Subject: Tracked bomb disposal robot, 60 a year

We are a small builder of special vehicles, and police bomb squads order from us one machine at a time. They want a radio-controlled tracked robot that can grip and carry a suspect object, and hold it while a disruptor stays aimed at it. We expect to build 60 a year.

It works indoors and out, and is hosed down afterwards. It must pass a 680 mm opening, climb stairs of 35 degrees, clear 50 mm under the belly and keep up with a walker at 6 km/h. In our van it gets a space 1,300 mm long and 700 mm high. Four people lift it in, so it may weigh 87 kg with its disruptor.

The claw must lift 29.5 kg close in and 10 kg at full reach. It should reach 1.6 m high and 600 mm ahead of the tracks, and open to 220 mm. The robot also drags casualties of 113 kg, so a towing point must take 1,110 N.

The disruptor is supplied complete. It weighs 3 kg and is held by a 60 mm barrel. It must stay safe until people at the robot and at the console have both released it. The operator needs to see ahead, behind, at the claw and along the barrel, and to look around from 1 m up.

It runs on 24 V for a three-hour callout, most of it spent standing and watching. Squads must be able to buy replacement batteries anywhere. If the radio link drops, everything stays where it is, on stairs too.

We are a sheet-metal and machining shop with two fitters. We can look after moulds for one or two families of parts, no more.

**Design reasoning**

**What the callout asks of the machine**

The claw's load is 29.5 kg × 9.81 = 290 N. Holding an object while the barrel stays aimed means two tools that move independently. The van's 1,300 mm and the reach of 600 mm ahead of the tracks pull against each other, so the arm has to change length. On 35 degree stairs, 99 kg pulls back with 99 × 9.81 × sin 35 = 557 N.

| Choice | Taken | Other | Why the other loses |
|---|---|---|---|
| Tools | two arms side by side | one arm carrying both | it can't hold the object and aim from elsewhere |
| Reach | telescope, 410 mm stroke | fixed boom | drawn in, the robot is about 1,170 mm long; a fixed boom makes it 1,580 |
| Reach | telescope | elbow halfway | with the outer link level: 290 N × 0.904 m = 262 N m, nearly twice the wrist's gearbox |
| Shoulder | two linear actuators | worm gearbox | 364 N m is 2.7 times the wrist's gearbox |
| Track support | six tyres | four | 571 mm of belt would hang free over a step's edge |

**Tracks that grip by tyre pressure**

Each track is a corded belt, 92 mm wide, round three 250 mm pneumatic tyres. Pumping them up tensions the belt. It is driven by friction, so chains drive all six wheels. Horns along both edges keep the belt on, and a guide between each pair of wheels backs its lower run.

One 24 N m gearmotor a side turns at 160 rpm. At the belt's 126.5 mm radius that is 2.1 m/s, or 7.6 km/h. Spring-applied brakes hold the robot when power goes.

**A hull that can be hosed**

A bent 4 mm tub is welded between 10 mm sides, which carry the axle housings. Each axle has two 6204 bearings behind a lip seal and an O-ring. The 5 mm deck squeezes a solid gasket from 3 to 2.4 mm. A foredeck hatch on foam opens the batteries and fuses. Two breathers of 2.5 cm² let out charging gas.

**What each axis needs and gets**

| Axis | Needs | Gets |
|---|---|---|
| Track, a side | 557 N / 2 × 0.1265 m = 35 N m on stairs | 24 rated, 70 peak |
| Claw shoulder, level | 290 N × 1.012 m + 113 N × 0.626 m for the arm = 364 N m | 2 × 3,000 N × 89 mm = 534 N m |
| Telescope, 10 kg out | 1,200 N of guide drag, an estimate | 1.8 N m × 2π / 3 mm × 0.37 = 1,400 N |
| Wrist | 290 N × 0.386 m = 112 N m, and about 4 for the forearm | 10 N m × 38 × 0.36 = 137 N m |
| Claw roll | 290 N held 30 mm off centre = 9 N m | 8 N m × 33/22, less losses = 11.5 N m |
| Grip, a jaw | 290 N / (2 × 0.6 friction) = 242 N, and twice that for safety = 484 N | 2,010 N screw thrust / 4 = 502 N |
| Disruptor shoulder, level and drawn out | at most 158 N × 1.254 m = 198 N m | 534 N m |
| Head tilt | 29 N × 218 mm = 6 N m, plus the turret | 137 N m |
| Head rotation | at most 29 N × 280 mm = 8 N m | 3.5 N m × 36 × 0.36 = 45 N m |
| Mast lift | under 50 N | 480 N |
| Camera tilt | 7 N × 20 mm = 0.14 N m | 0.5 N m |
| Camera pan | friction, to be measured | 0.7 N m |

**Booms, and the pins that lift them**

A 38 mm round rod slides in a 50.8 mm square tube. The square acetal piston on its tail keeps it from turning. With 29.5 kg close in, the rod sees 290 N × 527 mm / 2,680 mm³ = 57 MPa at the tube's mouth. A Tr12 × 3 screw drives it and locks itself.

The actuators' cross pin is worst loaded at the boom's lever plate: 3,000 N × 24.6 mm / 402 mm³ = 184 MPa. That calls for 42CrMo4. Tenons let into the rails take the thrust, so slot nuts needn't hold it by friction.

**Joints that stay put without power**

Wrist and head tilt share one worm gearbox of module 2, with 38 teeth at 50 mm centres. Its lead angle of 4.8 degrees is self-locking. The turret has a smaller set of the same kind.

The claw's grip screw pushes a rod through the hollow roll spindle, so no wire crosses the roll. One turn of roll would shift the rod by 1.25 mm, so the grip motor has to follow the roll.

The grip motor is geared down to 130 rpm, for 1.6 N m × 2π / 1.25 mm × 0.25 = 2,010 N. At 200 rpm it would give 1.05 N m and only 330 N a jaw, 154 N too little, and no thicker motor fits beside the roll's. The price is time: from wide open, the jaws take 27 s to shut. The claw's pins are of class 12.9, as the crank pin sees 2,010 N / 2 × 4 mm / 12.3 mm³ = 327 MPa.

**Pieces, materials and processes at 60 a year**

| Pieces | Material | Process, and what it asks |
|---|---|---|
| Hull, deck, hatch, track guides, trays | 5052 | laser, bend; inside radii of 2 to 7.5 mm; the hull's sides are also milled |
| Rails | 6063 T-slot profile | sawn, cross-grooved |
| Cases, blocks, yoke, towers | 6061 | milled; pockets with cutter radii |
| Boom tubes and rods | 6061 | sawn; lever plates welded to the tubes |
| Claw fingers, bows, tips | 7075 | laser, milled |
| Axles, shafts, worms | 42CrMo4 | turned; worms hardened and ground |
| Roll and pan gears | 16MnCr5 | hobbed, case-hardened |
| Pistons, mouth blocks | acetal | milled |
| Hoods, junction box, audio pod | PA12 | printed; no tool |
| Track horns, 3,840 a year | PA6-GF30 | moulded; ribs and draft |
| Tracks, 120 a year | natural rubber on a bought carcass | cured in a mould |
| Hatch gasket | foam | laser-cut |

The horns and tracks use up the two mould families.

**Bought parts, power and leads**

Motors, actuators, wheels, chains, bearings, worm wheels, cameras and disruptor are bought. Two high-rate 12 V 13 Ah sealed lead blocks weigh 7.8 kg. Lithium would be lighter, but is harder to replace anywhere.

The main board hangs under the deck, and its sealed sockets stand through it. Arm cables loop round the shoulder, run through an energy chain of 55 mm radius and loop again at the wrist. Capsule slip rings serve head rotation and camera pan.

**Build and service**

The fitters weld and coat the hull, then screw in six axle cartridges built on the bench. Motors, chains and batteries follow, then wheels and tracks. Each telescope is built on its rail on the bench and screwed to the loose deck from below. The deck is then the jig in which the board's sockets are soldered. It goes on the hull with its telescopes, and actuators, wrists, tools and camera follow. Linch pins release the wheels, and eight screws open the hatch.

**Check against the brief**

| Target | Verdict |
|---|---|
| 60 a year, two mould families | mould families met; the two fitters' hours to be tested |
| 680 mm opening | met: 603 mm, with the antennas upright and the barrel not turned crossways |
| Van, 1,300 × 700 mm | met: about 1,170 × 593 mm, booms drawn in and level, mast folded |
| 87 kg | missed: 65 hull and running gear + 11.5 claw arm + 16.1 disruptor arm + 4.8 mast + 0.5 antennas + 0.7 wiring = about 99 kg; the disruptor arm needs a quick release at its rail, to be lifted in apart, which leaves 99 − 16.1 = 83 kg for the main lift, to be weighed with the release and the roll's brake built in, but adds refitting and aiming; a hand clamp that holds the arm against its actuators' 2 × 3,000 N, and a way to part its plugs and the antenna on its tower, have to be worked out |
| 6 km/h | met: 7.6 |
| 50 mm clearance | met: 57 under the screw heads, and 55 once the tyres sag by the 2 mm that brings the guides onto the belt |
| Stairs | to be tested; 35 N m is above the motors' rating, so climbs are short; how long the motors bear this, and the drag below, has to be worked out from their overload curve |
| 29.5 kg close in | to be tested: the grip's 502 N a jaw is above the 484 N needed, and the claw arm's other drives in the table are strong enough, but claw, joints and boom need a proof lift, after which the roll must still turn freely: its front 6804 bearing takes 290 N × 249.5 mm / 38 mm = 1,900 N across and the grip's 2,010 N as thrust, which count as 0.6 × 1,900 + 0.5 × 2,010 = 2,145 N of the about 2,300 N that it bears at rest |
| 10 kg at full reach | to be tested |
| 1.6 m high, 600 mm ahead | met: 1.80 m and 700 mm, jaws shut |
| 220 mm opening | met: 250 |
| Drag 113 kg, 1,110 N | to be tested; the eye's M8 shank sees 30 MPa, but the 4 mm nose needs a proof pull; at a friction of 0.6 the drag takes 665 N / 2 × 0.1265 m = 42 N m a side, above the motors' rating, so pulls are short; the tracks also need a friction of 665 / 971 = 0.68, so the floors that allow a drag have to be found by trial |
| 60 mm barrel, 3 kg | met: the clamp's bore is 60 mm, and the load asks 6 of the head tilt's 137 N m and 8 of the rotation's 45; whether the barrel stays aimed at what the claw holds is to be tested |
| Tool safety | to be tested; deck key, console key and processor must agree |
| Views, camera at 1 m | met: six cameras, the mast's at 1.17 m |
| Three hours on 24 V | to be tested; 312 Wh would allow 104 W on average, but lead gives less than its rated charge in three hours, and rated driving at 53 A drains it in less than 15 minutes, so the driving that a callout can hold has to be worked out |
| Replaceable batteries | to be tested: the high-rate type with M6 studs must be on sale where the squads are |
| Holding on link loss | missed at the claw's roll, which has neither a brake nor a self-locking gear; its motor needs a spring-applied brake that holds at least 2 × 9 × 22/33 = 12 N m at its output shaft, twice the load as at the grip, and room for it in the forearm, its two leads and their driver on the main board have to be worked out; all else is to be tested, on stairs too |
| Hosing | to be tested; the breathers are only splash-proof, so they need caps for the wash, taken off again for charging, which aren't in the model yet |

I accept these weak spots:
- At full reach only about 80 mm of guide holds the rod. That is why the full payload is for the boom drawn in.
- With both booms out, the robot needs level ground. The main board has a tilt sensor, and its software, not yet written, must refuse any move of arms or tracks that would tip the robot with the heaviest load allowed at that reach, since the board can't weigh what the claw holds; the limits have to be worked out and tip-tested.
- The antennas fold outward, to about 820 mm overall, so they stay up in doorways.
- The mast is folded by hand.

To the buyer: the disruptor arm's quick release, the roll's brake and the breathers' caps aren't yet in the model that follows. We won't release a robot until all three are built, and until they, the grip and the tilt limits are proven. It will still weigh about 99 kg in all: would loading it in two lifts suit you?

design.py (build123d, millimetres) builds the pieces and their assembly, and ends with product, the parts list, where each made piece names the folder of its shop programs. Its other words: bodies: what moves as one, the first standing still; joins: how the copies of a body hold; joints: a tree, each at 0 in the pose drawn; flexible: thin and springy; stops: copies that meet at the end of a range; loops: pins that close a linkage; couples: gears, screws, belts and cables; order: each copy with the way it comes from, and how far; show: about six seconds of the product at work; carries: the load of its use; yearly: how many are made in a year; spec: the ratings, loads, sizes and flows of such a product; drives: what moves each axis; tools: tool points with their payload; harnesses: wires and cables with their ends, holds and runs, cut to length. Part 1 of 5:

FILE: design.py
"""Six-wheeled, tracked bomb disposal robot with a claw arm, a disruptor arm and a powered camera mast."""
import math
from collections import defaultdict, namedtuple
from contextlib import contextmanager

from build123d import *


X, Y, Z = Vector(1, 0, 0), Vector(0, 1, 0), Vector(0, 0, 1)  # forward, the robot's left, up
CUT = Mode.SUBTRACT
BOTH = (-1, 1)
PITCH = {3: 0.5, 4: 0.7, 5: 0.8, 6: 1, 8: 1.25, 10: 1.5, 12: 1.75}  # ISO 261 coarse
CLEAR = {3: 3.4, 4: 4.5, 5: 5.5, 6: 6.6, 8: 9}  # ISO 273 medium
LEAD_IN, TIGHT = 0.5, 0.01  # the chamfer on fits; what an M7 bearing seat lies under size

CLAW_LIFT, CLAW_OUT, FOREARM_DIP, CLAW_ROLL, FINGER_TURN = 36.5, 355, 6, 33, -2
HEAD_LIFT, HEAD_OUT, HEAD_RISE = 33.5, 0, 10
CAMERA_PAN = -6

# Hull
NOSE, HULL_HALF, HULL_LOW, HULL_TOP, CHINE = 345, 190, 61.5, 212.6, 48
SIDE_T, TUB_T, TUB_R, TUB_LIP = 10, 4, 5, 30
FLOOR = HULL_LOW + TUB_T
TUB_HALF = HULL_HALF - SIDE_T
TUB_LINE = [(TUB_LIP - NOSE, HULL_TOP), (-NOSE, HULL_TOP), (-NOSE, HULL_LOW + CHINE), (CHINE - NOSE, HULL_LOW),
            (NOSE - CHINE, HULL_LOW), (NOSE, HULL_LOW + CHINE), (NOSE, HULL_TOP), (NOSE - TUB_LIP, HULL_TOP)]
DECK, DECK_T, DECK_HALF, GASKET_T = 220, 5, 194, 3
UNDER_DECK = DECK - DECK_T
LIP_SCREW_X, LIP_SCREW_Y, GASKET_W, BLIND_NUT_THREAD = 324, 61, 11, 7
LIP_SCREWS = [(a * LIP_SCREW_X, s * LIP_SCREW_Y) for a in BOTH for s in BOTH]  # the front pair lies under the hatch
DECK_SCREW_X = (-LIP_SCREW_X, -250, -140, -45, 45, 140, 250)  # behind the tracks; the latches hold the front corners
DECK_SCREWS = [(x, s * (HULL_HALF - SIDE_T / 2)) for x in DECK_SCREW_X for s in BOTH]
LATCH_Y, LATCH_SCREW_Z, CATCH_X, CATCH_PITCH = 168, (160, 190), 306, 16
HANDLE_Z, HANDLE_H, HANDLE_OUT, HANDLE_SCREW_Y, EYE_Y = 140, 30, 23, 106, 130
FRONT_CAMERA_Z, FRONT_CAMERA_PITCH = 178, 30
POD_X, POD_D, POD_H, POD_CAP_H, POD_PCD = 205, 100, 28, 18, 84
SWITCH_AT = (-75, 0)
KEY_AT, CHARGE_Z, BREATHERS = (-108, 0), 175, [(-60, 135), (60, 175)]
HATCH_X, HATCH_HALF, HATCH_RIM, HATCH_T, HATCH_GASKET_T, HATCH_GAP = (34, 296), 83, 18, 3, 3, 2  # over the batteries and fuses
HATCH_TOP = DECK + HATCH_GAP + HATCH_T
HATCH_SCREWS = [(x, y) for x in (HATCH_X[0] - HATCH_RIM / 2, sum(HATCH_X) / 2, HATCH_X[1] + HATCH_RIM / 2)
                for y in (-HATCH_HALF - HATCH_RIM / 2, 0, HATCH_HALF + HATCH_RIM / 2) if y or x != sum(HATCH_X) / 2]

# Running gear
AXLE_PITCH, TYRE_D, TRACK_Y, TRACK_W = 285.75, 250, 254, 92
BELT_T, CLEAT_H, CLEATS, FIRST_HORN_X = 5, 12, 32, 20
CARCASS_T = 3
AXLE_Z = TYRE_D / 2 + BELT_T + CLEAT_H
AXLE_X = (-AXLE_PITCH, 0, AXLE_PITCH)
HORN_W, HORN_H, HORN_T, HORN_LIP, HORN_SCREW_IN, HORN_BOSS_L, BELT_HOLE = 22, 52, 3, 1.5, 6.5, 10, 5.2
HORN_BOSS_Z = HORN_LIP + HORN_SCREW_IN
HORN_RIB, HORN_HOLES = [(5, 12), (34, 6)], [(HORN_BOSS_Z, 4.3, HORN_BOSS_L + 1), (2.6, 2, 7.5)]  # the screw's hole, and one that cores the boss
AXLE_D, AXLE_IN, AXLE_OUT, LINCH_Y = 20, 81, 290, 282.5
AXLE_BEARING_Y, SEAL_LAND_D = (146, 175), 25
HOUSING_D, HOUSING_FLANGE_D, HOUSING_FLANGE_T, HOUSING_PCD, O_RING_Y = 58, 88, 7, 74, 185
HUB_IN, HUB_FACE, HUB_OUT, HUB_D, WHEEL_PCD, RIM_WEB = 232, 252, 280, 36, 64, 4
SPROCKET_KEY_Y, HUB_KEY_Y = 110, 254
CHAIN_PITCH, ROLLER_D, SPROCKET_TEETH, AXLE_LINKS, MOTOR_LINKS = 12.7, 8.51, 15, 60, 44  # ISO 606 08B-1
OUTER_CHAIN_Y, INNER_CHAIN_Y = 134, 106
TENSIONERS = [(a * AXLE_PITCH / 2, s * y) for a, y in zip(BOTH, (OUTER_CHAIN_Y, INNER_CHAIN_Y)) for s in BOTH]
TENSIONER_HOLES = [(a * 22, 0) for a in BOTH]
TENSIONER_SCREWS = [(x + a, y + b) for x, y in TENSIONERS for a, b in TENSIONER_HOLES]
SPROCKET_R = CHAIN_PITCH / 2 / math.sin(math.pi / SPROCKET_TEETH)
MOTOR_Z, MOTOR_FACE, MOTOR_BOLT_PITCH, MOTOR_WASHER_T = 118, 76, (70, 46), 1.6
MOTOR_SPAN = (MOTOR_LINKS - SPROCKET_TEETH) * CHAIN_PITCH / 2
MOTOR_X = -AXLE_PITCH + math.sqrt(MOTOR_SPAN**2 - (AXLE_Z - MOTOR_Z) ** 2)
MOTOR_DIP = math.degrees(math.asin((AXLE_Z - MOTOR_Z) / MOTOR_SPAN))
CRADLE_LINE = [(-MOTOR_FACE - TUB_T, 156), (-MOTOR_FACE - TUB_T, FLOOR), (MOTOR_FACE + TUB_T, FLOOR), (MOTOR_FACE + TUB_T, 156)]
CRADLE_SCREWS = [(MOTOR_X + a * 36, s * 48) for a in BOTH for s in BOTH]
CONTROLLER_X = -4
CONTROLLER_SCREWS = [(CONTROLLER_X + a * 26, s * 38) for a in BOTH for s in BOTH]
BATTERY_X, BATTERY, THIN_T = 164, (98, 151, 95), 2
BATTERY_TOP = FLOOR + THIN_T + BATTERY[2]
BATTERY_STUDS = [(BATTERY_X + a * 116, 0) for a in BOTH]
BATTERY_POLES, POLE_H, LUG_T, STRAP_Y = [(-30, 55), (30, 55)], 5, 1.5, (-66, 14)  # minus and plus
FUSE_AT, FUSE_EARS, FUSE_POLES, FUSE_SHELF = (140, -30), [(-20, 27), (20, -27)], [(-42, 0), (42, 0)], 10  # out and in
FUSE_STUDS = [(FUSE_AT[0] + x, FUSE_AT[1] + y) for x, y in FUSE_EARS]
TRAY_LINE = [(-80, FLOOR + 30), (-80, FLOOR), (80, FLOOR), (80, FLOOR + 30)]
STRAP_LINE = [(BATTERY_X + x, z) for x, z in ((-126, FLOOR + THIN_T), (-BATTERY[0], FLOOR + THIN_T), (-BATTERY[0], BATTERY_TOP),
                                              (BATTERY[0], BATTERY_TOP), (BATTERY[0], FLOOR + THIN_T), (126, FLOOR + THIN_T))]
GUIDE_T, GUIDE_R, GUIDE_HALF, GUIDE_LOW, GUIDE_TOP, GUIDE_SCREW_Z, GUIDE_SCREW_X = 5, 7.5, 32, 19, 104, 84, 12
GUIDE_END, GUIDE_RAMP, SPACER_HALF, SPACER_Z = 55, (3.5, 20), 25, (72, 92)  # the ramp's height and angle
GUIDE_LINE = [(-GUIDE_HALF, GUIDE_TOP), (-GUIDE_HALF, GUIDE_LOW), (GUIDE_HALF, GUIDE_LOW), (GUIDE_HALF, GUIDE_TOP)]

# Main board and its sockets, which stand through the deck
BOARD_X, BOARD_HALF, BOARD_T, BOARD_GAP = (-313, -125), 177, 1.6, 15
BOARD_TOP = UNDER_DECK - BOARD_GAP
BOARD_POSTS = [(-133, -90), (-133, 90), (-133, -25), (-260, -170), (-260, 170)]
MODULE_SOCKETS = {"claw": (-296, -61), "head": (-296, 61), "mast": (-150, 22)}
SMALL_SOCKETS = {"claw 1": (-220, -166), "claw 2": (-220, -66), "head 1": (-220, 66), "head 2": (-220, 166), "pod": (-150, -22)}
AERIAL_JACKS = {"right": (-290, -171), "left": (-290, 171)}

# Rails, towers and actuators
RAIL, RAIL_Y, RAIL_SLOT, RAIL_LIP, RAIL_CORNER, RAIL_NOSE, RAIL_CAP_T = 38.1, 122, 8.2, 3, 3, 341, 4  # 15-series T-slot profile
RAIL_TOP = DECK + RAIL
RAIL_SCREW_X, MAST_RAIL_SCREW_X, MAST_RAIL_END, BUMPER_X = (-300, -240, -20, 280), (-300, -262), -241, 307
PIVOT_X, PIVOT_Z, PIVOT_D, PIVOT_PCD, BUSH_D = -325, 347, 20, 31, 23
TOWER_T, TOWER_IN, TOWER_R = 8, 33.4, 24
FOOT_X, FOOT_H, FOOT_SIDE_X, FOOT_DOWN_X = (-20, 84), 20, (-8, 53), (50, 74)
TENON_W, TENON_H, FOOT_TENON_X = 16, 3.5, 4
FOOT_LOW = RAIL_TOP - PIVOT_Z
OUTRIGGER_T, OUTRIGGER_SCREW_Z, AERIAL_HINGE, AERIAL_Y, AERIAL_ARM_T, POST_H = 10, (288, 308), (219, 350), 266, 24, 70
AERIAL_STOP_R, AERIAL_FOLD = 13, 90
AERIAL_X = PIVOT_X - TOWER_R - OUTRIGGER_T - AERIAL_ARM_T / 2
LEVER_PIN, ANCHOR, ACTUATOR_Y, CROSS_PIN_D, EYE_D = (85, 54), (-15, 272), 56, 16, 12
SHOULDER_SWEEP, QUADRANT_R, KNOB_SEAT = 100, 52, 1.5
MAST_KNOB_H = 12  # flat, so that the head arm's inner actuator passes it when the mast is folded
DRAG_R, DISC_SPRING_H, DISC_SPRING_SET = 29, 1, 0.22  # the mast's drag brake

# Telescopes: x runs along the boom from its pivot
TUBE, TUBE_WALL, ROD_D, ROD_WALL, LEVER_T = 50.8, 3.2, 38, 3, 6
BOOM_L, MAST_L, BOOM_TAIL, STROKE = 485, 341, -26, 410
MAST_STROKE = STROKE - BOOM_L + MAST_L
PLUG_W, PISTON_W = 44, 44.15  # what sits in the tube; what slides in it, and is sized to each lot of tube
MOUTH_L, MOUTH_LIP, MOUTH_SCREW_BACK, MOUTH_SCREW_OFF = 54, 7, 18, 17.5
WIPER_D, WIPER_W, ROD_PIN_R = 44, 4, 16.1
ROD_TAIL, PISTON_L, PEG_X = -9.5, 30, 6
ROOT_T, ROOT_FRONT, ROOT_HALF, ROOT_TOP, ROOT_SCREW, HOOD_SCREW_Y = 8, -10, 28, 70, (-18, 15), 14
ROOT_BACK = BOOM_TAIL - ROOT_T
COVER_DEPTH, COVER_SCREWS = 23, [(s * 23, z) for s in BOTH for z in (-23, 65)]
SCREW_TEETH, SCREW_LEAD, LIFT_MOTOR_PCD, LIFT_MOTOR_L = 44, 3, 28, 95
HOOD_WALL, HOOD_TIES = 2, (-12, 60)
ENCODER_L, PLUG_HOLE, LIFT_SOCKET, WRIST_SOCKET = 22, 16.6, (24, -14), (16.5, 0)  # a motor's M12 socket: its mouth above and beside the axis
LIFT_SOCKET_X = BOOM_TAIL + LIFT_MOTOR_L - ENCODER_L / 2
CHAIN_FIX, CHAIN_R, CHAIN_H, CHAIN_W, CHAIN_WALL, WASHER_T, CHAIN_EAR, CHAIN_END = 377, 55, 15, 26, 1.5, 0.5, 17.5, -176
MAST_CHAIN_R, MAST_CHAIN_H, MAST_CHAIN_W, MAST_CHAIN_FIX, MAST_CHAIN_END, MAST_CHAIN_SCREW = 20, 12, 14, 280, 356, 418
REAR_CAMERA_SCREWS = [(118, 74), (118, 92)]

# Worm gearboxes of wrist, head tilt and turret: the output turns about y
WRIST_X, WRIST_Z = 626, -4
# Module, worm's diameter, teeth, their width, centres, half of the worm's thread and of its span, the wheel's room, and the case's bottom, top and front
WormSet = namedtuple("WormSet", "m d teeth width centres half seat room low top front")
WRIST_SET = WormSet(2, 24, 38, 20, 50, 16, 24, 84, -46, 70, 48)
TURRET_SET = WormSet(1.5, 18, 36, 14, 36, 14, 22, 60, -38, 55, 46)
BOX_HALF, BOX_LID_T, BOX_STEP, BOX_BACK, BOX_SHELF = 28, 6, -62, -113, 30
BOX_OPEN = BOX_LID_T - BOX_HALF
SOCKET_END, ROD_BOLT_X, ROD_LOCK_X = -45, (-85, -55), (-100, -70)
LID_SCREWS = [(39, -37), (41, 26), (-40, -33), (-105, 24), (-40, 63), (10, 63)]
TURRET_LID_SCREWS, TURRET_BOLT_Z = [(-54, -30), (-54, 10)], (-29, 13)
WORM_JOURNAL, WORM_STACK, WORM_NUT_T = 15.01, 10.5, 6  # k6 in a 7002 bearing; that bearing with its washer
WORM_BACKLASH, SPUR_BACKLASH = 0.12, 0.08
SHAFT_D, SHAFT_HALF, SHAFT_PCD, WHEEL_HALF, SLIP_RING_D = 30, 29, 21, 16, 12
COLLAR_D, COLLAR_T, DOWEL_D, DOWEL_L, DOWEL_IN = 33.5, 1.5, 5, 18, 10
FLANGE_T, FLANGE_HALF, FLANGE_PITCH, JOINT_MOTOR_PCD = 8, 22, (35, 24), 25
FLANGE_BACK = BOX_STEP - FLANGE_T
STAY_SCREW = (14, -32)
LONG_MOTOR_L, SHORT_MOTOR_L, HOOD_BACK, JUNCTION_BACK, JUNCTION_LOW, JUNCTION_SOCKET_X = 105, 66, -179, -145, -22, -120
WRIST_SOCKET_X, JUNCTION_GROMMET_X, GROMMET_D = FLANGE_BACK - LONG_MOTOR_L + ENCODER_L / 2, -80, 9

# Forearm and claw
FOREARM_Y, FOREARM_HALF, FOREARM_R, FOREARM_L, NOSE_X, TONGUE_X = 51, 22, 36, 178, 160, 133
FOREARM_FLOOR, FOREARM_OPEN, FOREARM_IN, FOREARM_HUB, FOREARM_HUB_X = -18, 19, 33, -14, 20
SPINDLE_Z, SPINDLE_D, SPINDLE_TEETH, PINION_TEETH = -11, 20, 33, 22
SPINDLE_FLAT, MOTOR_FLAT = 8.8, 3  # from the axis
QUENCH_ROOM = 0.06  # a hardened gear's D hole can't be ground, and is this much wider for what the quench moves it
SPUR_SPAN = (SPINDLE_TEETH + PINION_TEETH) / 2
ROLL_MOTOR_X, GRIP_MOTOR_X, GRIP_MOTOR_PCD, ROLL_MOTOR_L, GRIP_MOTOR_L = 104, 76, 17, 80, 85
NOSE_SCREWS, CARRIER_SCREWS, TAIL_SCREW = [(147, 12), (147, 26)], [(90, -27.5), (108, 28)], (-29, 0)
CAMERA_BOX_X, CAMERA_BOX_Z, CAMERA_BOX_Y, CAMERA_BOX_MID = (82, 168), (-26, 30), 76, (50, 2)
CAMERA_BOX_INSET = 4.5
CAMERA_BOX_SCREWS = [(x - a * CAMERA_BOX_INSET, z - b * CAMERA_BOX_INSET) for a, x in zip(BOTH, CAMERA_BOX_X) for b, z in zip(BOTH, CAMERA_BOX_Z)]
CLAW_CAMERA_SCREWS = [(s * 13, 5) for s in BOTH]
FINGER_PIVOT, LINK_OFFSET, LINK_L, CRANK_LEAN, JAW_FACE, JAW_OPEN = (58, 60), (-2, 17), 120, 6, 8, 250
BOW_T, BOW_GAP, LINK_T, TONGUE_T, BOW_SCREW, CLAW_PIN = 4, 16, 15.6, 5, (7.5, 14), 5.02
PUSH_ROD_D, PUSH_ROD_L = 15, 112

# Disruptor head: x runs from the tilt axis along the turret's axis
CHEEK_T, TURRET_X, HEAD_PLATE_T, BARREL_X, BARREL_D = 10, 123, 8, 218, 60
HEAD_PLATE_X = TURRET_X + SHAFT_HALF
SIGHT_X = HEAD_PLATE_X + HEAD_PLATE_T
SIGHT_DEPTH, SIGHT_HALF, SIGHT_Z, SIGHT_Y = 26, 45, (-114, 18), 18
SIGHT_SCREWS = [(s * 41.5, z) for s in BOTH for z in (-106, 10)]
BINDING_POST_Z = (-16, -34, -52, -70)
CLAMP_D, CLAMP_Z, CLAMP_FLAT, CLAMP_SLIT, CLAMP_SCREW_Y, CLAMP_SCREW_Z = 84, (20, 115), 39, 3, 36, (42, 93)
CLAMP_LATCH_Z = sum(CLAMP_Z) / 2
CLAMP_LATCH_SCREWS = [(s * 8, CLAMP_LATCH_Z) for s in BOTH]
RISER_SCREWS = [(s * 9, z) for s in BOTH for z in (34, 101)]

# Camera head: heights above the floor with the mast down
MAST_ROD_TOP, COLLAR_Z, COLLAR_KNOB_Z, COLLAR_WIRE_Z = 748, (730, 772), 739, 754
YOKE_LOW, YOKE_SILL, YOKE_TOP, YOKE_X, YOKE_Y, YOKE_ARM_Y = 776, 829, 931, (-24, 22), (-25, 92), 49
YOKE_COVER_SCREWS = [(22, 783.5), (48, 783.5), (74, 783.5), (70, 927)]
TILT_Z, YOKE_ARM_T, YOKE_ARM_SCREWS, YOKE_WIRE_Z = 906, 10, [(-10, 806), (10, 806)], 817
PAN_KEEPERS, TRUNNION_PCD = [(0, -19.2), (0, 19.2)], 19
SMALL_MOTOR_SCREWS = [(-7.5, 9), (17, -9)]
CAMERA_X, CAMERA_Y, CAMERA_H, LENS_Y, LENS_D, CAMERA_FLOOR_T = (-48, 60), (-21, 45), 60, 9, 42, 3
CAMERA_FLOOR_SCREWS = [(x, y) for x in (-44, 56) for y in (-14, 38)]
ZOOM_SCREWS = [(-16, LENS_Y), (28, LENS_Y)]


# Features. Each works on the piece that is being built.
def at(point, z=Z, x=None):
    return Location(Plane(origin=point, x_dir=x, z_dir=z))


def ring(pcd, count=4, start=45, centre=(0, 0)):
    turns = [math.radians(start + 360 * k / count) for k in range(count)]
    return [(centre[0] + pcd / 2 * math.cos(a), centre[1] + pcd / 2 * math.sin(a)) for a in turns]


def grid(a, b, centre=(0, 0)):
    return [(centre[0] + i * a / 2, centre[1] + j * b / 2) for i in BOTH for j in BOTH]


def rect(a0, a1, b0, b1, r=0):
    return [(a0, b0, r), (a1, b0, r), (a1, b1, r), (a0, b1, r)]


def slot(p, q, width):
    along = (Vector(*q) - Vector(*p)).normalized() * width / 2
    side = Z.cross(along)
    ends = (Vector(*p) - along - side, Vector(*q) + along - side, Vector(*q) + along + side, Vector(*p) - along + side)
    return [(v.X, v.Y, width / 2) for v in ends]


def on(axis, level, points):
    """Points of a face that lies square to the axis: (y, z), (x, z) or (x, y)."""
    return [(level, a, b) if axis.X else (a, level, b) if axis.Y else (a, b, level) for a, b in points]


def outline(corners, plane=Plane.XY):
    """A sketch through corners (a, b) or (a, b, radius)."""
    points, runs = [Vector(c[0], c[1]) for c in corners], []
    for k, (point, corner) in enumerate(zip(points, corners)):
        if len(corner) < 3 or not corner[2]:
            runs.append([point])
            continue
        back, ahead = (points[k - 1] - point).normalized(), (points[(k + 1) % len(points)] - point).normalized()
        half, r = math.acos(back.dot(ahead)) / 2, corner[2]
        crown = point + (back + ahead).normalized() * (r / math.sin(half) - r)
        runs.append([point + back * (r / math.tan(half)), crown, point + ahead * (r / math.tan(half))])
    with BuildSketch(plane, mode=Mode.PRIVATE) as sketch:
        with BuildLine():
            for run, following in zip(runs, runs[1:] + runs[:1]):
                if len(run) == 3:
                    ThreePointArc(*run)
                if (following[0] - run[-1]).length > 1e-6:
                    Line(run[-1], following[0])
        make_face()
    return sketch.sketch


def pad(corners, axis, low, high, mode=Mode.ADD):
    """An outline extruded along X, Y or Z from low to high."""
    plane = Plane.YZ.offset(low) if axis.X else Plane.XZ.offset(-low) if axis.Y else Plane.XY.offset(low)
    extrude(outline(corners, plane), amount=high - low, dir=axis, mode=mode)


def turned(profile):
    """A half section (radius, z) revolved about Z."""
    revolve(outline(profile, Plane.XZ), axis=Axis.Z)


def stepped(start, *steps, bore=0, edge=LEAD_IN):
    """The half section of a shaft of steps (diameter, end), with a lead-in at both ends."""
    profile, z = [], start
    for d, end in steps:
        profile += [(d / 2, z), (d / 2, end)]
        z = end
    (first, _), (last, _) = profile[0], profile[-1]
    return [(bore / 2, start), (first - edge, start), (first, start + edge), *profile[1:-1], (last, z - edge), (last - edge, z), (bore / 2, z)]


def boss(way, level, points, d, length, mode=Mode.ADD):
    with Locations(*[at(p, way) for p in on(way, level, points)]):
        Cylinder(d / 2, length, align=(Align.CENTER, Align.CENTER, Align.MIN), mode=mode)


def drill(way, level, points, d, depth):
    boss(way, level, points, d, depth, CUT)


def countersink(way, level, points, d, mouth):
    with Locations(*[at(p, way) for p in on(way, level, points)]):
        Cone(mouth / 2, d / 2, (mouth - d) / 2, align=(Align.CENTER, Align.CENTER, Align.MIN), mode=CUT)


def sunk(way, level, points, m, depth):
    """Holes for ISO 10642 screws."""
    drill(way, level, points, CLEAR[m], depth)
    countersink(way, level, points, CLEAR[m], 2.24 * m)


def seat(way, level, point, d, depth):
    """A bore with its lead-in."""
    drill(way, level, [point], d, depth)
    countersink(way, level, [point], d, d + 2 * LEAD_IN)


def tap(way, level, points, m, depth):
    """Blind tapped holes, drilled two pitches deeper than the thread."""
    drill(way, level, points, m - PITCH[m], depth + 2 * PITCH[m])
    drill(way, level, points, m, depth)


def d_hole(d, flat, low, high):
    """A hole along Z for a shaft with a flat on +x."""
    with BuildSketch(Plane.XY.offset(low), mode=Mode.PRIVATE) as section:
        Circle(d / 2 + 0.02)
        with Locations((flat + 0.025 + d / 2, 0)):
            Rectangle(d, d, mode=CUT)
    extrude(section.sketch, amount=high - low, dir=Z, mode=CUT)


def folded(line, t, r):
    """The section of a sheet that lies to the left of the line, bent with the inside radius r."""
    points = [Vector(*p) for p in line]
    ways = [(q - p).normalized() for p, q in zip(points, points[1:])]
    near, far = [], []
    for point, a, b in zip(points, ways[:1] + ways, ways + ways[-1:]):
        turn, other = a.cross(b).Z, point + Z.cross(a + b) * (t / (1 + a.dot(b)))
        radii = (0, 0) if abs(turn) < 1e-6 else (r + t, r) if turn > 0 else (r, r + t)
        near.append((point.X, point.Y, radii[0]))
        far.append((other.X, other.Y, radii[1]))
    return near + far[::-1]


def teeth(module, count, backlash, plane=Plane.XY, addendum=1):
    """A sketch of 20 degree involute teeth, one of them on +x."""
    pitch, pressure = module * count / 2, math.radians(20)
    base, root, tip = pitch * math.cos(pressure), pitch - 1.25 * module, pitch + addendum * module

    def flank(r, side, k):
        roll = math.acos(min(base / r, 1))
        half = (math.pi * module / 2 - backlash) / (2 * pitch) + math.tan(pressure) - pressure - math.tan(roll) + roll
        return Vector(r, 0).rotate(Axis.Z, math.degrees(side * half) + 360 * k / count)

    low = max(base, root)
    with BuildSketch(plane, mode=Mode.PRIVATE) as sketch:
        with BuildLine():
            for k in range(count):
                for side in BOTH:
                    ThreePointArc(flank(low, side, k), flank(pitch, side, k), flank(tip, side, k))
                    if low > root:
                        Line(flank(root, side, k), flank(low, side, k))
                Line(flank(tip, -1, k), flank(tip, 1, k))
                Line(flank(root, 1, k), flank(root, -1, k + 1))
        make_face()
    return sketch.sketch


O = [(0, 0)]  # one hole or boss, on the axis


# Hull
def make_hull_tub():
    with BuildPart() as tub:
        pad(folded(TUB_LINE, TUB_T, TUB_R), Y, -TUB_HALF, TUB_HALF)
        drill(-X, NOSE, [(0, FRONT_CAMERA_Z)], 26, TUB_T)
        drill(-X, NOSE, grid(FRONT_CAMERA_PITCH, FRONT_CAMERA_PITCH, (0, FRONT_CAMERA_Z)), CLEAR[3], TUB_T)
        drill(-X, NOSE, [(s * EYE_Y, HANDLE_Z) for s in BOTH], CLEAR[8], TUB_T)
        drill(-X, NOSE, [(s * HANDLE_SCREW_Y, HANDLE_Z) for s in BOTH], CLEAR[6], TUB_T)
        drill(-X, NOSE, [(s * LATCH_Y, z) for s in BOTH for z in LATCH_SCREW_Z], 5.4, TUB_T)  # for clinch nuts
        drill(X, -NOSE, [(0, CHARGE_Z)], 16.3, TUB_T)
        drill(Z, HULL_LOW, CRADLE_SCREWS, CLEAR[6], TUB_T)
        drill(X, -NOSE, BREATHERS, 25.4, TUB_T)
        drill(Z, HULL_LOW, CONTROLLER_SCREWS + TENSIONER_SCREWS, CLEAR[4], TUB_T)
        drill(Z, HULL_LOW, BATTERY_STUDS, 6, TUB_T)
        drill(-Z, HULL_TOP, LIP_SCREWS, 6.4, TUB_T)  # for blind clinch nuts
    return tub.part


def make_hull_side():
    with BuildPart() as side:
        pad([(x, z, TUB_R + TUB_T) for x, z in TUB_LINE[1:-1]], Y, TUB_HALF, HULL_HALF)
        for x in AXLE_X:
            seat(-Y, HULL_HALF, (x, AXLE_Z), HOUSING_D, SIDE_T)  # H8, finished in the welded hull and masked for its coat
            drill(-Y, HULL_HALF, ring(HOUSING_PCD, centre=(x, AXLE_Z)), 6, SIDE_T)
        drill(-Y, HULL_HALF, [(a * AXLE_PITCH / 2 + s * GUIDE_SCREW_X, GUIDE_SCREW_Z) for a in BOTH for s in BOTH], 6, SIDE_T)
        for a in BOTH:  # lightening pockets
            pad(rect(a * 52, a * 234, 102, 192, 12), Y, TUB_HALF, TUB_HALF + 6, CUT)
        tap(-Z, HULL_TOP, [(x, HULL_HALF - SIDE_T / 2) for x in (*DECK_SCREW_X, LIP_SCREW_X)], 5, 12)  # one plate for both sides
    return side.part


def make_deck_gasket():  # solid sheet of 40 Shore A, which also bears the deck
    end = LIP_SCREW_X + GASKET_W / 2
    with BuildPart() as gasket:
        pad(rect(-end, end, -HULL_HALF, HULL_HALF, 2), Z, 0, GASKET_T)
        pad(rect(GASKET_W - end, end - GASKET_W, GASKET_W - HULL_HALF, HULL_HALF - GASKET_W, 2), Z, 0, GASKET_T, CUT)
        drill(Z, 0, DECK_SCREWS + LIP_SCREWS, CLEAR[5], GASKET_T)
    return gasket.part


def make_front_camera():
    with BuildPart() as camera:
        add(make_camera(38, 38, 28, 25, grid(FRONT_CAMERA_PITCH, FRONT_CAMERA_PITCH)))
        boss(Z, 3, O, 12, 1)
        boss(Z, 3, ring(20, 12), 3, 0.5)  # the ring of lamps
    return camera.part


def make_camera_gasket():
    with BuildPart() as gasket:
        pad(rect(-19, 19, -19, 19, 2), Z, 0, 1)
        drill(Z, 0, O, 26, 1)
        drill(Z, 0, grid(FRONT_CAMERA_PITCH, FRONT_CAMERA_PITCH), CLEAR[3], 1)
    return gasket.part


def hatch_outline(rim, front=None):
    return rect(HATCH_X[0] - rim, front or HATCH_X[1] + rim, -HATCH_HALF - rim, HATCH_HALF + rim, 6)


def make_hatch():
    """It is the whole foredeck, from rail to rail and up to the nose, where it is lifted."""
    with BuildPart() as hatch:
        pad(hatch_outline(HATCH_RIM, NOSE), Z, HATCH_TOP - HATCH_T, HATCH_TOP)
        sunk(-Z, HATCH_TOP, HATCH_SCREWS, 4, HATCH_T)
        drill(-Z, HATCH_TOP, ring(POD_PCD, 2, 0, (POD_X, 0)), CLEAR[5], HATCH_T)
    return hatch.part


def make_hatch_gasket():  # closed-cell EPDM
    with BuildPart() as gasket:
        pad(hatch_outline(HATCH_RIM - 3), Z, 0, HATCH_GASKET_T)
        pad(hatch_outline(2), Z, 0, HATCH_GASKET_T, CUT)
        drill(Z, 0, HATCH_SCREWS, CLEAR[4], HATCH_GASKET_T)
    return gasket.part


def make_deck():
    with BuildPart() as deck:
        pad(rect(-NOSE, NOSE, -DECK_HALF, DECK_HALF, 6), Z, UNDER_DECK, DECK)
        drill(-Z, DECK, DECK_SCREWS, CLEAR[5], DECK_T)
        sunk(-Z, DECK, LIP_SCREWS, 5, DECK_T)
        drill(-Z, DECK, [(x, s * RAIL_Y) for x in RAIL_SCREW_X for s in BOTH] + [(x, 0) for x in MAST_RAIL_SCREW_X], CLEAR[8], DECK_T)
        drill(-Z, DECK, MODULE_SOCKETS.values(), 23.8, DECK_T)
        drill(-Z, DECK, SMALL_SOCKETS.values(), 12.8, DECK_T)
        drill(-Z, DECK, AERIAL_JACKS.values(), 7, DECK_T)
        drill(-Z, DECK, [SWITCH_AT], 22.3, DECK_T)  # IEC 60947 22 mm mounting hole
        drill(-Z, DECK, [KEY_AT], 19.3, DECK_T)
        pad(hatch_outline(0), Z, UNDER_DECK, DECK, CUT)
        drill(-Z, DECK, HATCH_SCREWS, 4, DECK_T)
        drill(-Z, DECK, BOARD_POSTS, 3, DECK_T)
        drill(-Z, DECK, [(CATCH_X, s * LATCH_Y + a * CATCH_PITCH / 2) for s in BOTH for a in BOTH], 4, DECK_T)
    return deck.part


def make_handle():
    half = [(0, 143), (HANDLE_OUT, 143, 2), (HANDLE_OUT, 58, 12), (HANDLE_OUT + 22, 26, 46)]
    inner = [(HANDLE_OUT + 16, 24, 40), (HANDLE_OUT - 6, 56, 18), (HANDLE_OUT - 6, 96, 7), (0, 96)]
    mirrored = lambda side: [(c[0], -c[1], *c[2:]) for c in side[::-1]]
    with BuildPart() as handle:
        pad(half + mirrored(half) + mirrored(inner) + inner, Z, -HANDLE_H / 2, HANDLE_H / 2)
        drill(X, 0, [(s * EYE_Y, 0) for s in BOTH], CLEAR[8], HANDLE_OUT)
        drill(X, 0, [(s * HANDLE_SCREW_Y, 0) for s in BOTH], CLEAR[6], HANDLE_OUT)
    return handle.part


def make_motor_cradle():
    with BuildPart() as cradle:
        pad(folded(CRADLE_LINE, TUB_T, TUB_R), X, MOTOR_X - 52, MOTOR_X + 52)
        pad(rect(MOTOR_X - 21, MOTOR_X + 21, MOTOR_Z - 18.2, 180, 18), Y, -90, 90, CUT)  # the motor's pilot drops in here
        for x, z in grid(*MOTOR_BOLT_PITCH, (MOTOR_X, MOTOR_Z)):  # slots set the chain's tension
            pad(slot((x - 3, z), (x + 3, z), CLEAR[6]), Y, -90, 90, CUT)
        drill(Z, FLOOR, CRADLE_SCREWS, 8.7, TUB_T)
    return cradle.part


def make_battery_tray():
    with BuildPart() as tray:
        pad(folded(TRAY_LINE, THIN_T, THIN_T), X, STRAP_LINE[0][0], STRAP_LINE[-1][0])
        drill(Z, FLOOR, BATTERY_STUDS, CLEAR[6], THIN_T)
    return tray.part


def make_battery_strap():
    with BuildPart() as strap:
        pad(folded(STRAP_LINE, THIN_T, THIN_T), Y, *STRAP_Y)
        drill(Z, FLOOR + THIN_T, BATTERY_STUDS, 7, THIN_T)
        drill(Z, BATTERY_TOP, FUSE_STUDS, 6, THIN_T)
    return strap.part


def rail_section():
    """The outline of the T-slot profile, about its middle."""
    h, lip = RAIL / 2, RAIL / 2 - RAIL_LIP
    groove = [(RAIL_SLOT / 2, h, 0.5), (RAIL_SLOT / 2, lip, 0.5), (10, lip, 0.5), (10, 12.5, 0.5), (4.5, 7, 0.5)]
    side = [(h, h, RAIL_CORNER), *groove, *[(-a, b, r) for a, b, r in groove[::-1]]]
    return [(a * c - b * s, a * s + b * c, r) for c, s in ((1, 0), (0, 1), (-1, 0), (0, -1)) for a, b, r in side]


def rail_groove(x):
    pad(rect(x - TENON_W / 2 - 0.05, x + TENON_W / 2 + 0.05, -RAIL, RAIL), Z, RAIL / 2 - TENON_H - 0.3, RAIL / 2, CUT)


def make_rail():
    with BuildPart() as rail:
        pad(rail_section(), X, -NOSE, RAIL_NOSE)
        drill(-X, RAIL_NOSE, O, 6.8, RAIL_NOSE + NOSE)
        drill(-X, RAIL_NOSE, O, 8, 16)
        rail_groove(PIVOT_X + FOOT_TENON_X)
        rail_groove(ANCHOR[0])
    return rail.part


def make_mast_rail():
    with BuildPart() as rail:
        pad(rail_section(), X, -NOSE, MAST_RAIL_END)
        drill(X, -NOSE, O, 6.8, MAST_RAIL_END + NOSE)
        rail_groove(PIVOT_X + FOOT_TENON_X)
    return rail.part


def make_rail_cap():
    with BuildPart() as cap:
        pad(rect(-19, 19, -19, 19, 3), Z, 0, RAIL_CAP_T)
        drill(Z, 0, O, CLEAR[8], RAIL_CAP_T)
    return cap.part


def make_pod_base():
    r = POD_D / 2
    with BuildPart() as base:
        turned([(0, 0), (r, 0), (r, 20, 2), (r - 3, 23), (r - 3, POD_H), (28.7, POD_H), (28.7, POD_H - 3), (26, POD_H - 3), (26, 4), (0, 4)])
        drill(Z, 0, ring(POD_PCD, 2, 0), 6, 12)  # for heat-set inserts
        drill(-Z, POD_H, ring(POD_PCD, 2, 90), 2.3, 12)
    return base.part


def make_pod_cap():
    r = POD_D / 2 - 1
    with BuildPart() as cap:
        pad([(-r, -r, 6), (r, -r, r), (r, r, r), (-r, r, 6)], Z, 0, POD_CAP_H)
        chamfer(cap.faces().sort_by(Axis.Z)[-1].edges(), 1.5)
        drill(Z, 0, O, 52, POD_CAP_H - 3)
        for y in (-14, 0, 14):  # the sound leaves under the brim
            pad(rect(10, r, y - 6, y + 6), Z, 0, 7, CUT)
        drill(X, -r, [(0, 9)], 7, r)
        drill(Z, 0, ring(POD_PCD, 2, 90), 3.2, POD_CAP_H)
        drill(-Z, POD_CAP_H, ring(POD_PCD, 2, 90), 6.5, POD_CAP_H - 5)
    return cap.part


# Running gear: along z is outward from the robot's middle
def make_axle_housing():
    (inner, outer), face, pilot = AXLE_BEARING_Y, HULL_HALF + HOUSING_FLANGE_T, HOUSING_D - 0.04
    with BuildPart() as housing:
        turned(stepped(inner, (pilot, O_RING_Y - 1.4), (HOUSING_D - 3.2, O_RING_Y + 1.4), (pilot, HULL_HALF), (HOUSING_FLANGE_D, face), bore=41))
        seat(Z, inner, (0, 0), 47 - TIGHT, 14)  # 6204 seats
        seat(-Z, face, (0, 0), 47 - TIGHT, face - outer)
        drill(-Z, face, ring(HOUSING_PCD), CLEAR[6], HOUSING_FLANGE_T)
    return housing.part


def make_axle():
    inner, shoulder = AXLE_BEARING_Y[0], AXLE_BEARING_Y[1] + 14
    with BuildPart() as axle:
        turned(stepped(AXLE_IN, (AXLE_D - 0.02, inner - 1.3), (19, inner), (AXLE_D + 0.01, shoulder), (SEAL_LAND_D, HUB_IN), (AXLE_D - 0.04, AXLE_OUT), edge=1))
        for middle, length in ((SPROCKET_KEY_Y, 50), (HUB_KEY_Y, 25)):  # DIN 6885 keyseats
            pad(slot((0, middle - length / 2 + 3), (0, middle + length / 2 - 3), 6), X, 6.5, 11, CUT)
        drill(-X, 11, [(0, LINCH_Y)], 4.8, 22)
    return axle.part


def make_wheel_hub():
    with BuildPart() as hub:
        turned(stepped(HUB_IN, (HUB_D, HUB_FACE - 12), (82, HUB_FACE), (HUB_D, HUB_OUT), bore=AXLE_D, edge=1))
        countersink(Z, HUB_IN, O, AXLE_D, AXLE_D + 2)
        pad(rect(0, 12.8, -3, 3), Z, HUB_IN, HUB_OUT, CUT)  # DIN 6885 keyway
        drill(-Z, HUB_FACE, ring(WHEEL_PCD), 8, 12)
    return hub.part


def track_place(cleat):
    """A place on the belt's inner face, so many cleats on from the first horn; z points outward."""
    r = (TYRE_D + BELT_T) / 2
    half = 2 * AXLE_PITCH + math.pi * r
    lap, s = divmod(AXLE_PITCH + FIRST_HORN_X + cleat * 2 * half / CLEATS, half)
    wrap = math.degrees(max(s - 2 * AXLE_PITCH, 0) / r)
    return Rot(0, 180 * lap, 0) * Pos(min(s - AXLE_PITCH, AXLE_PITCH), 0, 0) * Rot(0, wrap, 0) * Pos(0, 0, TYRE_D / 2)


HORN_PLACES = [track_place(k) * Rot(0, 0, turn) * Pos(0, TRACK_W / 2 - HORN_SCREW_IN, 0) for turn in (0, 180) for k in range(0, CLEATS, 2)]


def make_track_carcass(pierced=True):
    """The corded belt that takes the pull; the tread is cured onto it."""
    with BuildPart() as carcass:
        pad(slot((-AXLE_PITCH, 0), (AXLE_PITCH, 0), TYRE_D + 2 * CARCASS_T), Y, -TRACK_W / 2, TRACK_W / 2)
        pad(slot((-AXLE_PITCH, 0), (AXLE_PITCH, 0), TYRE_D), Y, -TRACK_W / 2, TRACK_W / 2, CUT)
        if pierced:
            with Locations(*HORN_PLACES):
                Cylinder(BELT_HOLE / 2, 3 * BELT_T, mode=CUT)
    return carcass.part


def make_track(pierced=True):
    with BuildPart() as cleat:
        with BuildSketch(Plane.XY.offset(2)):
            Rectangle(38, TRACK_W - 1)
        with BuildSketch(Plane.XY.offset(BELT_T + CLEAT_H)):
            Rectangle(20, TRACK_W - 19)
        loft()
    with BuildPart() as track:
        pad(slot((-AXLE_PITCH, 0), (AXLE_PITCH, 0), TYRE_D + 2 * BELT_T), Y, -TRACK_W / 2, TRACK_W / 2)
        with Locations(*[track_place(k + 0.5) for k in range(CLEATS)]):
            add(cleat.part)
        pad(slot((-AXLE_PITCH, 0), (AXLE_PITCH, 0), TYRE_D + 2 * CARCASS_T), Y, -TRACK_W / 2, TRACK_W / 2, CUT)
        pad(slot((-AXLE_PITCH, 0), (AXLE_PITCH, 0), 2 * AXLE_Z), Y, -TRACK_W, TRACK_W, Mode.INTERSECT)
        if pierced:
            with Locations(*HORN_PLACES):
                Cylinder(BELT_HOLE / 2, 3 * BELT_T, mode=CUT)
    return track.part


def make_track_horn():
    """Its outer face lies on z = 0, its foot on y = 0."""
    w, ((_, deep), (_, shallow)) = HORN_W / 2, HORN_RIB
    with BuildPart() as horn:
        extrude(outline([(-w, 0.5, 1), (w, 0.5, 1), (w - 1, HORN_H, 9), (1 - w, HORN_H, 9)]), amount=deep, dir=Z, taper=0.6)
        pad([*HORN_RIB, (HORN_H, shallow), (HORN_H, deep)], X, -w, w, CUT)  # its rim follows the tyre's wall
        extrude(outline([(2.8 - w, 3, 1), (w - 2.8, 3, 1), (w - 3.8, HORN_H - 2.8, 6.2), (3.8 - w, HORN_H - 2.8, 6.2)], Plane.XY.offset(HORN_T)),
                amount=deep, dir=Z, taper=-0.6, mode=CUT)
        extrude(outline(rect(-5, 5, 0, HORN_BOSS_L, 1)), amount=HORN_BOSS_Z + 5, dir=Z, taper=0.6)
        extrude(outline(rect(2 - w, w - 2, 1 - BELT_T, 2, 1)), amount=HORN_LIP, dir=Z, taper=1)  # lies against the belt's edge, so the horn can't swivel
        extrude(outline(slot((0, 20), (0, HORN_H - 10), 8)), amount=HORN_T, dir=Z, taper=1, mode=CUT)
        for z, d, depth in HORN_HOLES:
            drill(Y, 0, [(0, z)], d, depth)
    return horn.part


def make_track_guide(ramped=True):
    rise, run = GUIDE_RAMP[0], GUIDE_RAMP[0] / math.tan(math.radians(GUIDE_RAMP[1]))
    with BuildPart() as guide:
        pad(folded(GUIDE_LINE, GUIDE_T, GUIDE_R), X, -GUIDE_END, GUIDE_END)
        pad([(-GUIDE_END, 0), (GUIDE_END, 0), (GUIDE_END, 40), (18, GUIDE_TOP, 3), (-18, GUIDE_TOP, 3), (-GUIDE_END, 40)], Y, -GUIDE_HALF, GUIDE_HALF, Mode.INTERSECT)
        pad(rect(-GUIDE_END, GUIDE_END, SPACER_Z[1], GUIDE_TOP), Y, -GUIDE_HALF, 0, CUT)  # the inner leg is shorter
        drill(Y, -GUIDE_HALF, [(s * GUIDE_SCREW_X, GUIDE_SCREW_Z) for s in BOTH], CLEAR[6], GUIDE_T)
        drill(-Y, GUIDE_HALF, [(s * GUIDE_SCREW_X, GUIDE_SCREW_Z) for s in BOTH], 11, GUIDE_T)
        for s in BOTH if ramped else ():  # they lead the belt under the sole
            pad([(s * GUIDE_END, GUIDE_LOW + rise), (s * (GUIDE_END - 2 * run), GUIDE_LOW - rise), (s * GUIDE_END, GUIDE_LOW - rise)], Y, -GUIDE_HALF, GUIDE_HALF, CUT)
    return guide.part


def make_guide_spacer():
    with BuildPart() as spacer:
        pad(rect(-SPACER_HALF, SPACER_HALF, *SPACER_Z), Y, HULL_HALF, TRACK_Y - GUIDE_HALF)
        drill(Y, HULL_HALF, [(s * GUIDE_SCREW_X, GUIDE_SCREW_Z) for s in BOTH], CLEAR[6], 40)
    return spacer.part


# Shoulders: the origin is the pivot
def make_tower_foot():
    with BuildPart() as foot:
        pad(rect(*FOOT_X, -TOWER_IN, TOWER_IN), Z, FOOT_LOW, FOOT_LOW + FOOT_H)
        pad(rect(FOOT_TENON_X - TENON_W / 2, FOOT_TENON_X + TENON_W / 2, -TOWER_IN, TOWER_IN), Z, FOOT_LOW - TENON_H, FOOT_LOW)
        drill(Z, FOOT_LOW, [(x, 0) for x in FOOT_DOWN_X], CLEAR[8], FOOT_H)
        drill(-Z, FOOT_LOW + FOOT_H, [(x, 0) for x in FOOT_DOWN_X], 14, 10)
        for s in BOTH:
            tap(Y * -s, s * TOWER_IN, [(x, FOOT_LOW + FOOT_H / 2) for x in FOOT_SIDE_X], 8, 15)
    return foot.part


def make_tower(quadrant=False):
    low, r, face = DECK + 3 - PIVOT_Z, TOWER_R, TOWER_T / 2
    rim = QUADRANT_R + 12
    head = [(14, rim, 10), (-rim, rim, rim), (-rim, -12, 8), (-r, -40, 10)] if quadrant else [(14, r, r), (-r, r, r)]
    with BuildPart() as tower:
        pad([(-r, low, 2), (2, low, 2), (2, FOOT_LOW - 2, 6), (68, FOOT_LOW - 2, 3), (68, -62, 20), *head], Y, -face, face)
        pad([(5, -64, 5), (48, -64, 5), (22, -26, 5), (5, -30, 5)], Y, -face, face, CUT)
        drill(Y, -face, O, PIVOT_D, TOWER_T)
        drill(Y, -face, ring(PIVOT_PCD, 3, 90), 4, TOWER_T)
        drill(Y, -face, [(x, FOOT_LOW + FOOT_H / 2) for x in FOOT_SIDE_X], 8.4, TOWER_T)
        if quadrant:  # the knob's slot ends the mast's fold both ways; the drag brake's screw runs in the other
            for radius, width, short in ((QUADRANT_R, 8.6, 0.3), (DRAG_R, CLEAR[6], -1)):
                with BuildSketch(Plane.XZ):
                    with BuildLine(mode=Mode.PRIVATE):
                        arc = CenterArc((0, 0), radius, 90 + short, 90 - 2 * short)
                    SlotArc(arc, width)
                extrude(amount=face, both=True, mode=CUT)
            for lock in ((0, QUADRANT_R), (-QUADRANT_R, 0)):  # the knob's boss locks in these
                drill(-Y, face, [lock], 16.2, KNOB_SEAT)
        else:
            tap(X, -r, [(0, z - PIVOT_Z) for z in OUTRIGGER_SCREW_Z], 4, 12)
    return tower.part


def make_mast_quadrant():
    return make_tower(quadrant=True)


def make_pivot_pin():
    face = TOWER_IN + TOWER_T
    with BuildPart() as pin:
        turned(stepped(TUBE / 2 - TUBE_WALL + 0.4, (PIVOT_D - 0.04, face), (42, face + 3)))
        drill(Z, face, ring(PIVOT_PCD, 3, 0), CLEAR[4], 3)
    return pin.part


def make_actuator_anchor():
    low, half = RAIL_TOP - ANCHOR[1], ACTUATOR_Y - 10.2
    with BuildPart() as anchor:
        pad(rect(-36, 36, -19, 19, 4), Z, low, low + 6)
        pad(rect(-13, 13, -half, half), Z, low, 13)
        fillet(anchor.edges().filter_by(Axis.Z).filter_by(lambda e: abs(abs(e.center().X) - 13) + abs(abs(e.center().Y) - 19) < 0.01), 7)
        pad(rect(-TENON_W / 2, TENON_W / 2, -half, half), Z, low - TENON_H, low)
        drill(Y, -half, O, CROSS_PIN_D, 2 * half)
        drill(Z, low, [(s * 25, 0) for s in BOTH], CLEAR[8], 6)
    return anchor.part


def make_cross_pin():
    inner, outer, eye = ACTUATOR_Y - 10, ACTUATOR_Y + 10.2, EYE_D - 0.05
    with BuildPart() as pin:  # DIN 471 grooves
        turned(stepped(-outer - 3.5, (eye, -outer - 1.1), (11.5, -outer), (eye, -inner), (CROSS_PIN_D - 0.04, inner),
                       (eye, outer), (11.5, outer + 1.1), (eye, outer + 3.5)))
    return pin.part


def make_pin_spacer():
    with BuildPart() as spacer:
        turned(stepped(TUBE / 2 + LEVER_T, (26, ACTUATOR_Y - 10.5), bore=CROSS_PIN_D + 0.2))
    return spacer.part


# Telescopes
ROD_PINS = [at((PEG_X, 0, 0), (0, y, z), X) for y, z in ring(2)]  # in the piston's thick corners; they keep the rod from turning


def mouth_screws(length):
    return [(length - MOUTH_SCREW_BACK, s * MOUTH_SCREW_OFF) for s in BOTH]


def rod_pin_holes():
    with Locations(*ROD_PINS):
        Cylinder(3, TUBE, align=(Align.CENTER, Align.CENTER, Align.MIN), mode=CUT)


def make_boom_tube(length=BOOM_L):
    h = TUBE / 2
    with BuildPart() as tube:
        pad(rect(-h, h, -h, h), X, BOOM_TAIL, length - MOUTH_LIP)
        pad(rect(TUBE_WALL - h, h - TUBE_WALL, TUBE_WALL - h, h - TUBE_WALL), X, BOOM_TAIL, length, CUT)
        drill(Y, -h, O, BUSH_D, TUBE)
        drill(Y, -h, mouth_screws(length), CLEAR[3], TUBE)
        drill(Z, -h, [(ROOT_SCREW[0], s * ROOT_SCREW[1]) for s in BOTH], CLEAR[4], TUBE)
        drill(Z, -h, [(ROOT_FRONT + 2, 0)], 4, TUBE_WALL)  # drain
        if length == BOOM_L:  # for the energy chain's fixed end
            drill(-Z, h, [(CHAIN_FIX + 6, s * CHAIN_EAR) for s in BOTH], 3, TUBE_WALL)
        else:
            drill(Z, -h, [(MAST_CHAIN_FIX + x, 5) for x in (5, 14)], 3, TUBE_WALL)
    return tube.part


def make_mast_tube():
    return make_boom_tube(MAST_L)

def make_lever_plate():
    top = ROOT_TOP + HOOD_WALL
    with BuildPart() as plate:
        pad([(-20, -20, 4), (70, -20, 10), (112, 20, 10), (98, top, 14), (-20, top, 4)], Y, -LEVER_T / 2, LEVER_T / 2)
        drill(Y, -LEVER_T / 2, O, BUSH_D, LEVER_T)
        drill(Y, -LEVER_T / 2, [LEVER_PIN], CROSS_PIN_D, LEVER_T)
    return plate.part


def make_mast_plate():
    top = QUADRANT_R + 13
    with BuildPart() as plate:
        pad([(-20, -20, 4), (50, -20, 10), (126, 20, 10), (126, 100, 6), (110, 100, 6), (110, 40, 8), (30, 40, 10), (14, top, 8), (-20, top, 4)], Y, -LEVER_T / 2, LEVER_T / 2)
        drill(Y, -LEVER_T / 2, O, BUSH_D, LEVER_T)
        drill(Y, -LEVER_T / 2, [(0, QUADRANT_R)], 10.5, LEVER_T)  # for a clinch nut
        drill(Y, -LEVER_T / 2, [(0, DRAG_R)], 6, LEVER_T)
        drill(Y, -LEVER_T / 2, REAR_CAMERA_SCREWS, CLEAR[4], LEVER_T)
    return plate.part


def make_boom_rod(end=WRIST_X + SOCKET_END, bolts=ROD_BOLT_X):
    with BuildPart() as rod:
        boss(X, ROD_TAIL, O, ROD_D, end - ROD_TAIL)
        drill(X, ROD_TAIL, O, ROD_D - 2 * ROD_WALL, end - ROD_TAIL)
        drill(Y, -ROD_D, [(PEG_X, 0)], 6.1, 2 * ROD_D)
        rod_pin_holes()
        if bolts:
            drill(Y, -ROD_D, [(WRIST_X + x, 0) for x in bolts], 8.2, 2 * ROD_D)
    return rod.part


def make_mast_rod():
    return make_boom_rod(MAST_ROD_TOP - PIVOT_Z, ())


def make_piston():
    h = PISTON_W / 2
    with BuildPart() as piston:
        pad(rect(-h, h, -h, h, 3), X, ROD_TAIL, ROD_TAIL + PISTON_L)
        seat(-X, ROD_TAIL + PISTON_L, (0, 0), ROD_D + 0.1, PISTON_L)
        drill(Y, -h, [(PEG_X, 0)], CLEAR[6], PISTON_W)
        rod_pin_holes()
    return piston.part


def make_mouth_block():
    h = PLUG_W / 2
    with BuildPart() as mouth:
        pad(rect(-h, h, -h, h, 2), X, -MOUTH_L, -MOUTH_LIP)
        pad(rect(-TUBE / 2, TUBE / 2, -TUBE / 2, TUBE / 2, 1), X, -MOUTH_LIP, 0)
        seat(X, -MOUTH_L, (0, 0), ROD_D + 0.3, MOUTH_L)
        seat(-X, 0, (0, 0), WIPER_D, WIPER_W)
        for s in BOTH:
            tap(Y * -s, s * h, mouth_screws(0), 3, 8)
    return mouth.part


def make_root_block():
    h = PLUG_W / 2
    with BuildPart() as root:
        pad(rect(-ROOT_HALF, ROOT_HALF, -ROOT_HALF, ROOT_TOP, 3), X, ROOT_BACK, BOOM_TAIL)
        pad(rect(-h, h, -h, h, 2), X, BOOM_TAIL, ROOT_FRONT)
        drill(X, ROOT_BACK, O, 19, ROOT_FRONT - ROOT_BACK)
        seat(X, ROOT_BACK, (0, 0), 22 - TIGHT, 7)  # 708 seats
        seat(-X, ROOT_FRONT, (0, 0), 22 - TIGHT, 7)
        drill(X, ROOT_BACK, [(0, SCREW_TEETH)], 22.1, ROOT_T)
        drill(X, ROOT_BACK, ring(LIFT_MOTOR_PCD, centre=(0, SCREW_TEETH)), CLEAR[3], ROOT_T)
        drill(X, ROOT_BACK, COVER_SCREWS, 3, ROOT_T)
        tap(-Z, ROOT_TOP, [(ROOT_BACK + ROOT_T / 2, s * HOOD_SCREW_Y) for s in BOTH], 3, 7)
        for a in BOTH:
            tap(Z * -a, a * h, [(ROOT_SCREW[0], s * ROOT_SCREW[1]) for s in BOTH], 4, 8)
    return root.part


def make_gear_cover():
    with BuildPart() as cover:
        pad(rect(-ROOT_HALF, ROOT_HALF, -ROOT_HALF, ROOT_TOP, 3), X, ROOT_BACK - COVER_DEPTH, ROOT_BACK)
        pad(slot((0, 0), (0, SCREW_TEETH), 48), X, ROOT_BACK - COVER_DEPTH + HOOD_WALL, ROOT_BACK, CUT)
        drill(-X, ROOT_BACK, COVER_SCREWS, CLEAR[3], COVER_DEPTH)
    return cover.part


def tie_bridge(x, z):
    """A bridge for a cable tie, on a face that looks up."""
    pad([(x - 7, z), (x - 3, z), (x - 3, z + 1.6), (x + 3, z + 1.6), (x + 3, z), (x + 7, z), (x + 5, z + 3.2), (x - 5, z + 3.2)], Y, -4, 4)


def make_root_hood(wedge=True):
    low, top, half = TUBE / 2, ROOT_TOP + HOOD_WALL, TUBE / 2 - 0.3
    nose = [(135, low), (96, top, 10)] if wedge else [(80, low), (80, top, 6)]
    room = [(131, low), (95, ROOT_TOP, 8)] if wedge else [(78, low), (78, ROOT_TOP, 4)]
    with BuildPart() as hood:
        pad([(BOOM_TAIL, low), *nose, (ROOT_BACK, top), (ROOT_BACK, ROOT_TOP), (BOOM_TAIL, ROOT_TOP)], Y, -half, half)
        pad([(BOOM_TAIL, low), *room, (BOOM_TAIL, ROOT_TOP)], Y, HOOD_WALL - half, half - HOOD_WALL, CUT)
        drill(-Z, top, [(ROOT_BACK + ROOT_T / 2, s * HOOD_SCREW_Y) for s in BOTH], CLEAR[3], HOOD_WALL)
        if wedge:
            drill(Y, -half, [LEVER_PIN], CROSS_PIN_D + 1, TUBE)
        else:  # round the knob's nut
            pad(rect(-7.5, 7.5, low, QUADRANT_R + 8), Y, half - HOOD_WALL, half, CUT)
        for x in HOOD_TIES:
            tie_bridge(x, top)
        drill(Z, ROOT_TOP, [(LIFT_SOCKET_X, LIFT_SOCKET[1])], PLUG_HOLE, HOOD_WALL)  # for the motor's plug
    return hood.part


def make_mast_hood():
    return make_root_hood(wedge=False)


def spur_gear(count, width, bore, hub, nose, nose_l, flat=None):
    """Module 1. From z = 0: a nose that bears on a bearing's inner ring, the hub with its set screw, the teeth."""
    with BuildPart() as gear:
        boss(Z, 0, O, nose, nose_l)
        boss(Z, nose_l, O, hub, 7)
        extrude(teeth(1, count, SPUR_BACKLASH, Plane.XY.offset(nose_l + 7)), amount=width, dir=Z)
        if flat:
            d_hole(bore + QUENCH_ROOM, flat, 0, nose_l + 7 + width)
            countersink(Z, 0, O, 2 * flat, bore + 2 * LEAD_IN)
        else:
            seat(Z, 0, (0, 0), bore, nose_l + 7 + width)
        drill(-X, hub / 2, [(0, nose_l + 3.5)], 4, hub / 2)
    return gear.part


def make_screw_gear():
    return spur_gear(SCREW_TEETH, 6, 8, 20, 12, 1)


def make_spindle_gear():
    return spur_gear(SPINDLE_TEETH, 8, SPINDLE_D, 29, 23.5, 2, SPINDLE_FLAT)


def make_pinion():
    with BuildPart() as pinion:
        boss(Z, 2, O, 18, 7)
        extrude(teeth(1, PINION_TEETH, SPUR_BACKLASH, Plane.XY.offset(9)), amount=8, dir=Z)
        d_hole(8 + QUENCH_ROOM, MOTOR_FLAT, 2, 17)
        countersink(Z, 2, O, 2 * MOTOR_FLAT, 8 + 2 * LEAD_IN)
        drill(-X, 9, [(0, 5.5)], 4, 9)
    return pinion.part


# Worm gearboxes
def box_outline(turret):
    if turret:
        return rect(BOX_STEP, TURRET_SET.front, TURRET_SET.low, TURRET_SET.top, 1)
    low, top, front = WRIST_SET.low, WRIST_SET.top, WRIST_SET.front
    return [(BOX_BACK, -19, 2), (-30, low, 30), (front, low, 8), (front, top, 2), (BOX_STEP, top), (BOX_STEP, BOX_SHELF), (BOX_BACK, BOX_SHELF, 2)]


TURRET_BOLTS = [(s * (SHAFT_HALF + CHEEK_T / 2), z) for s in BOTH for z in TURRET_BOLT_Z]
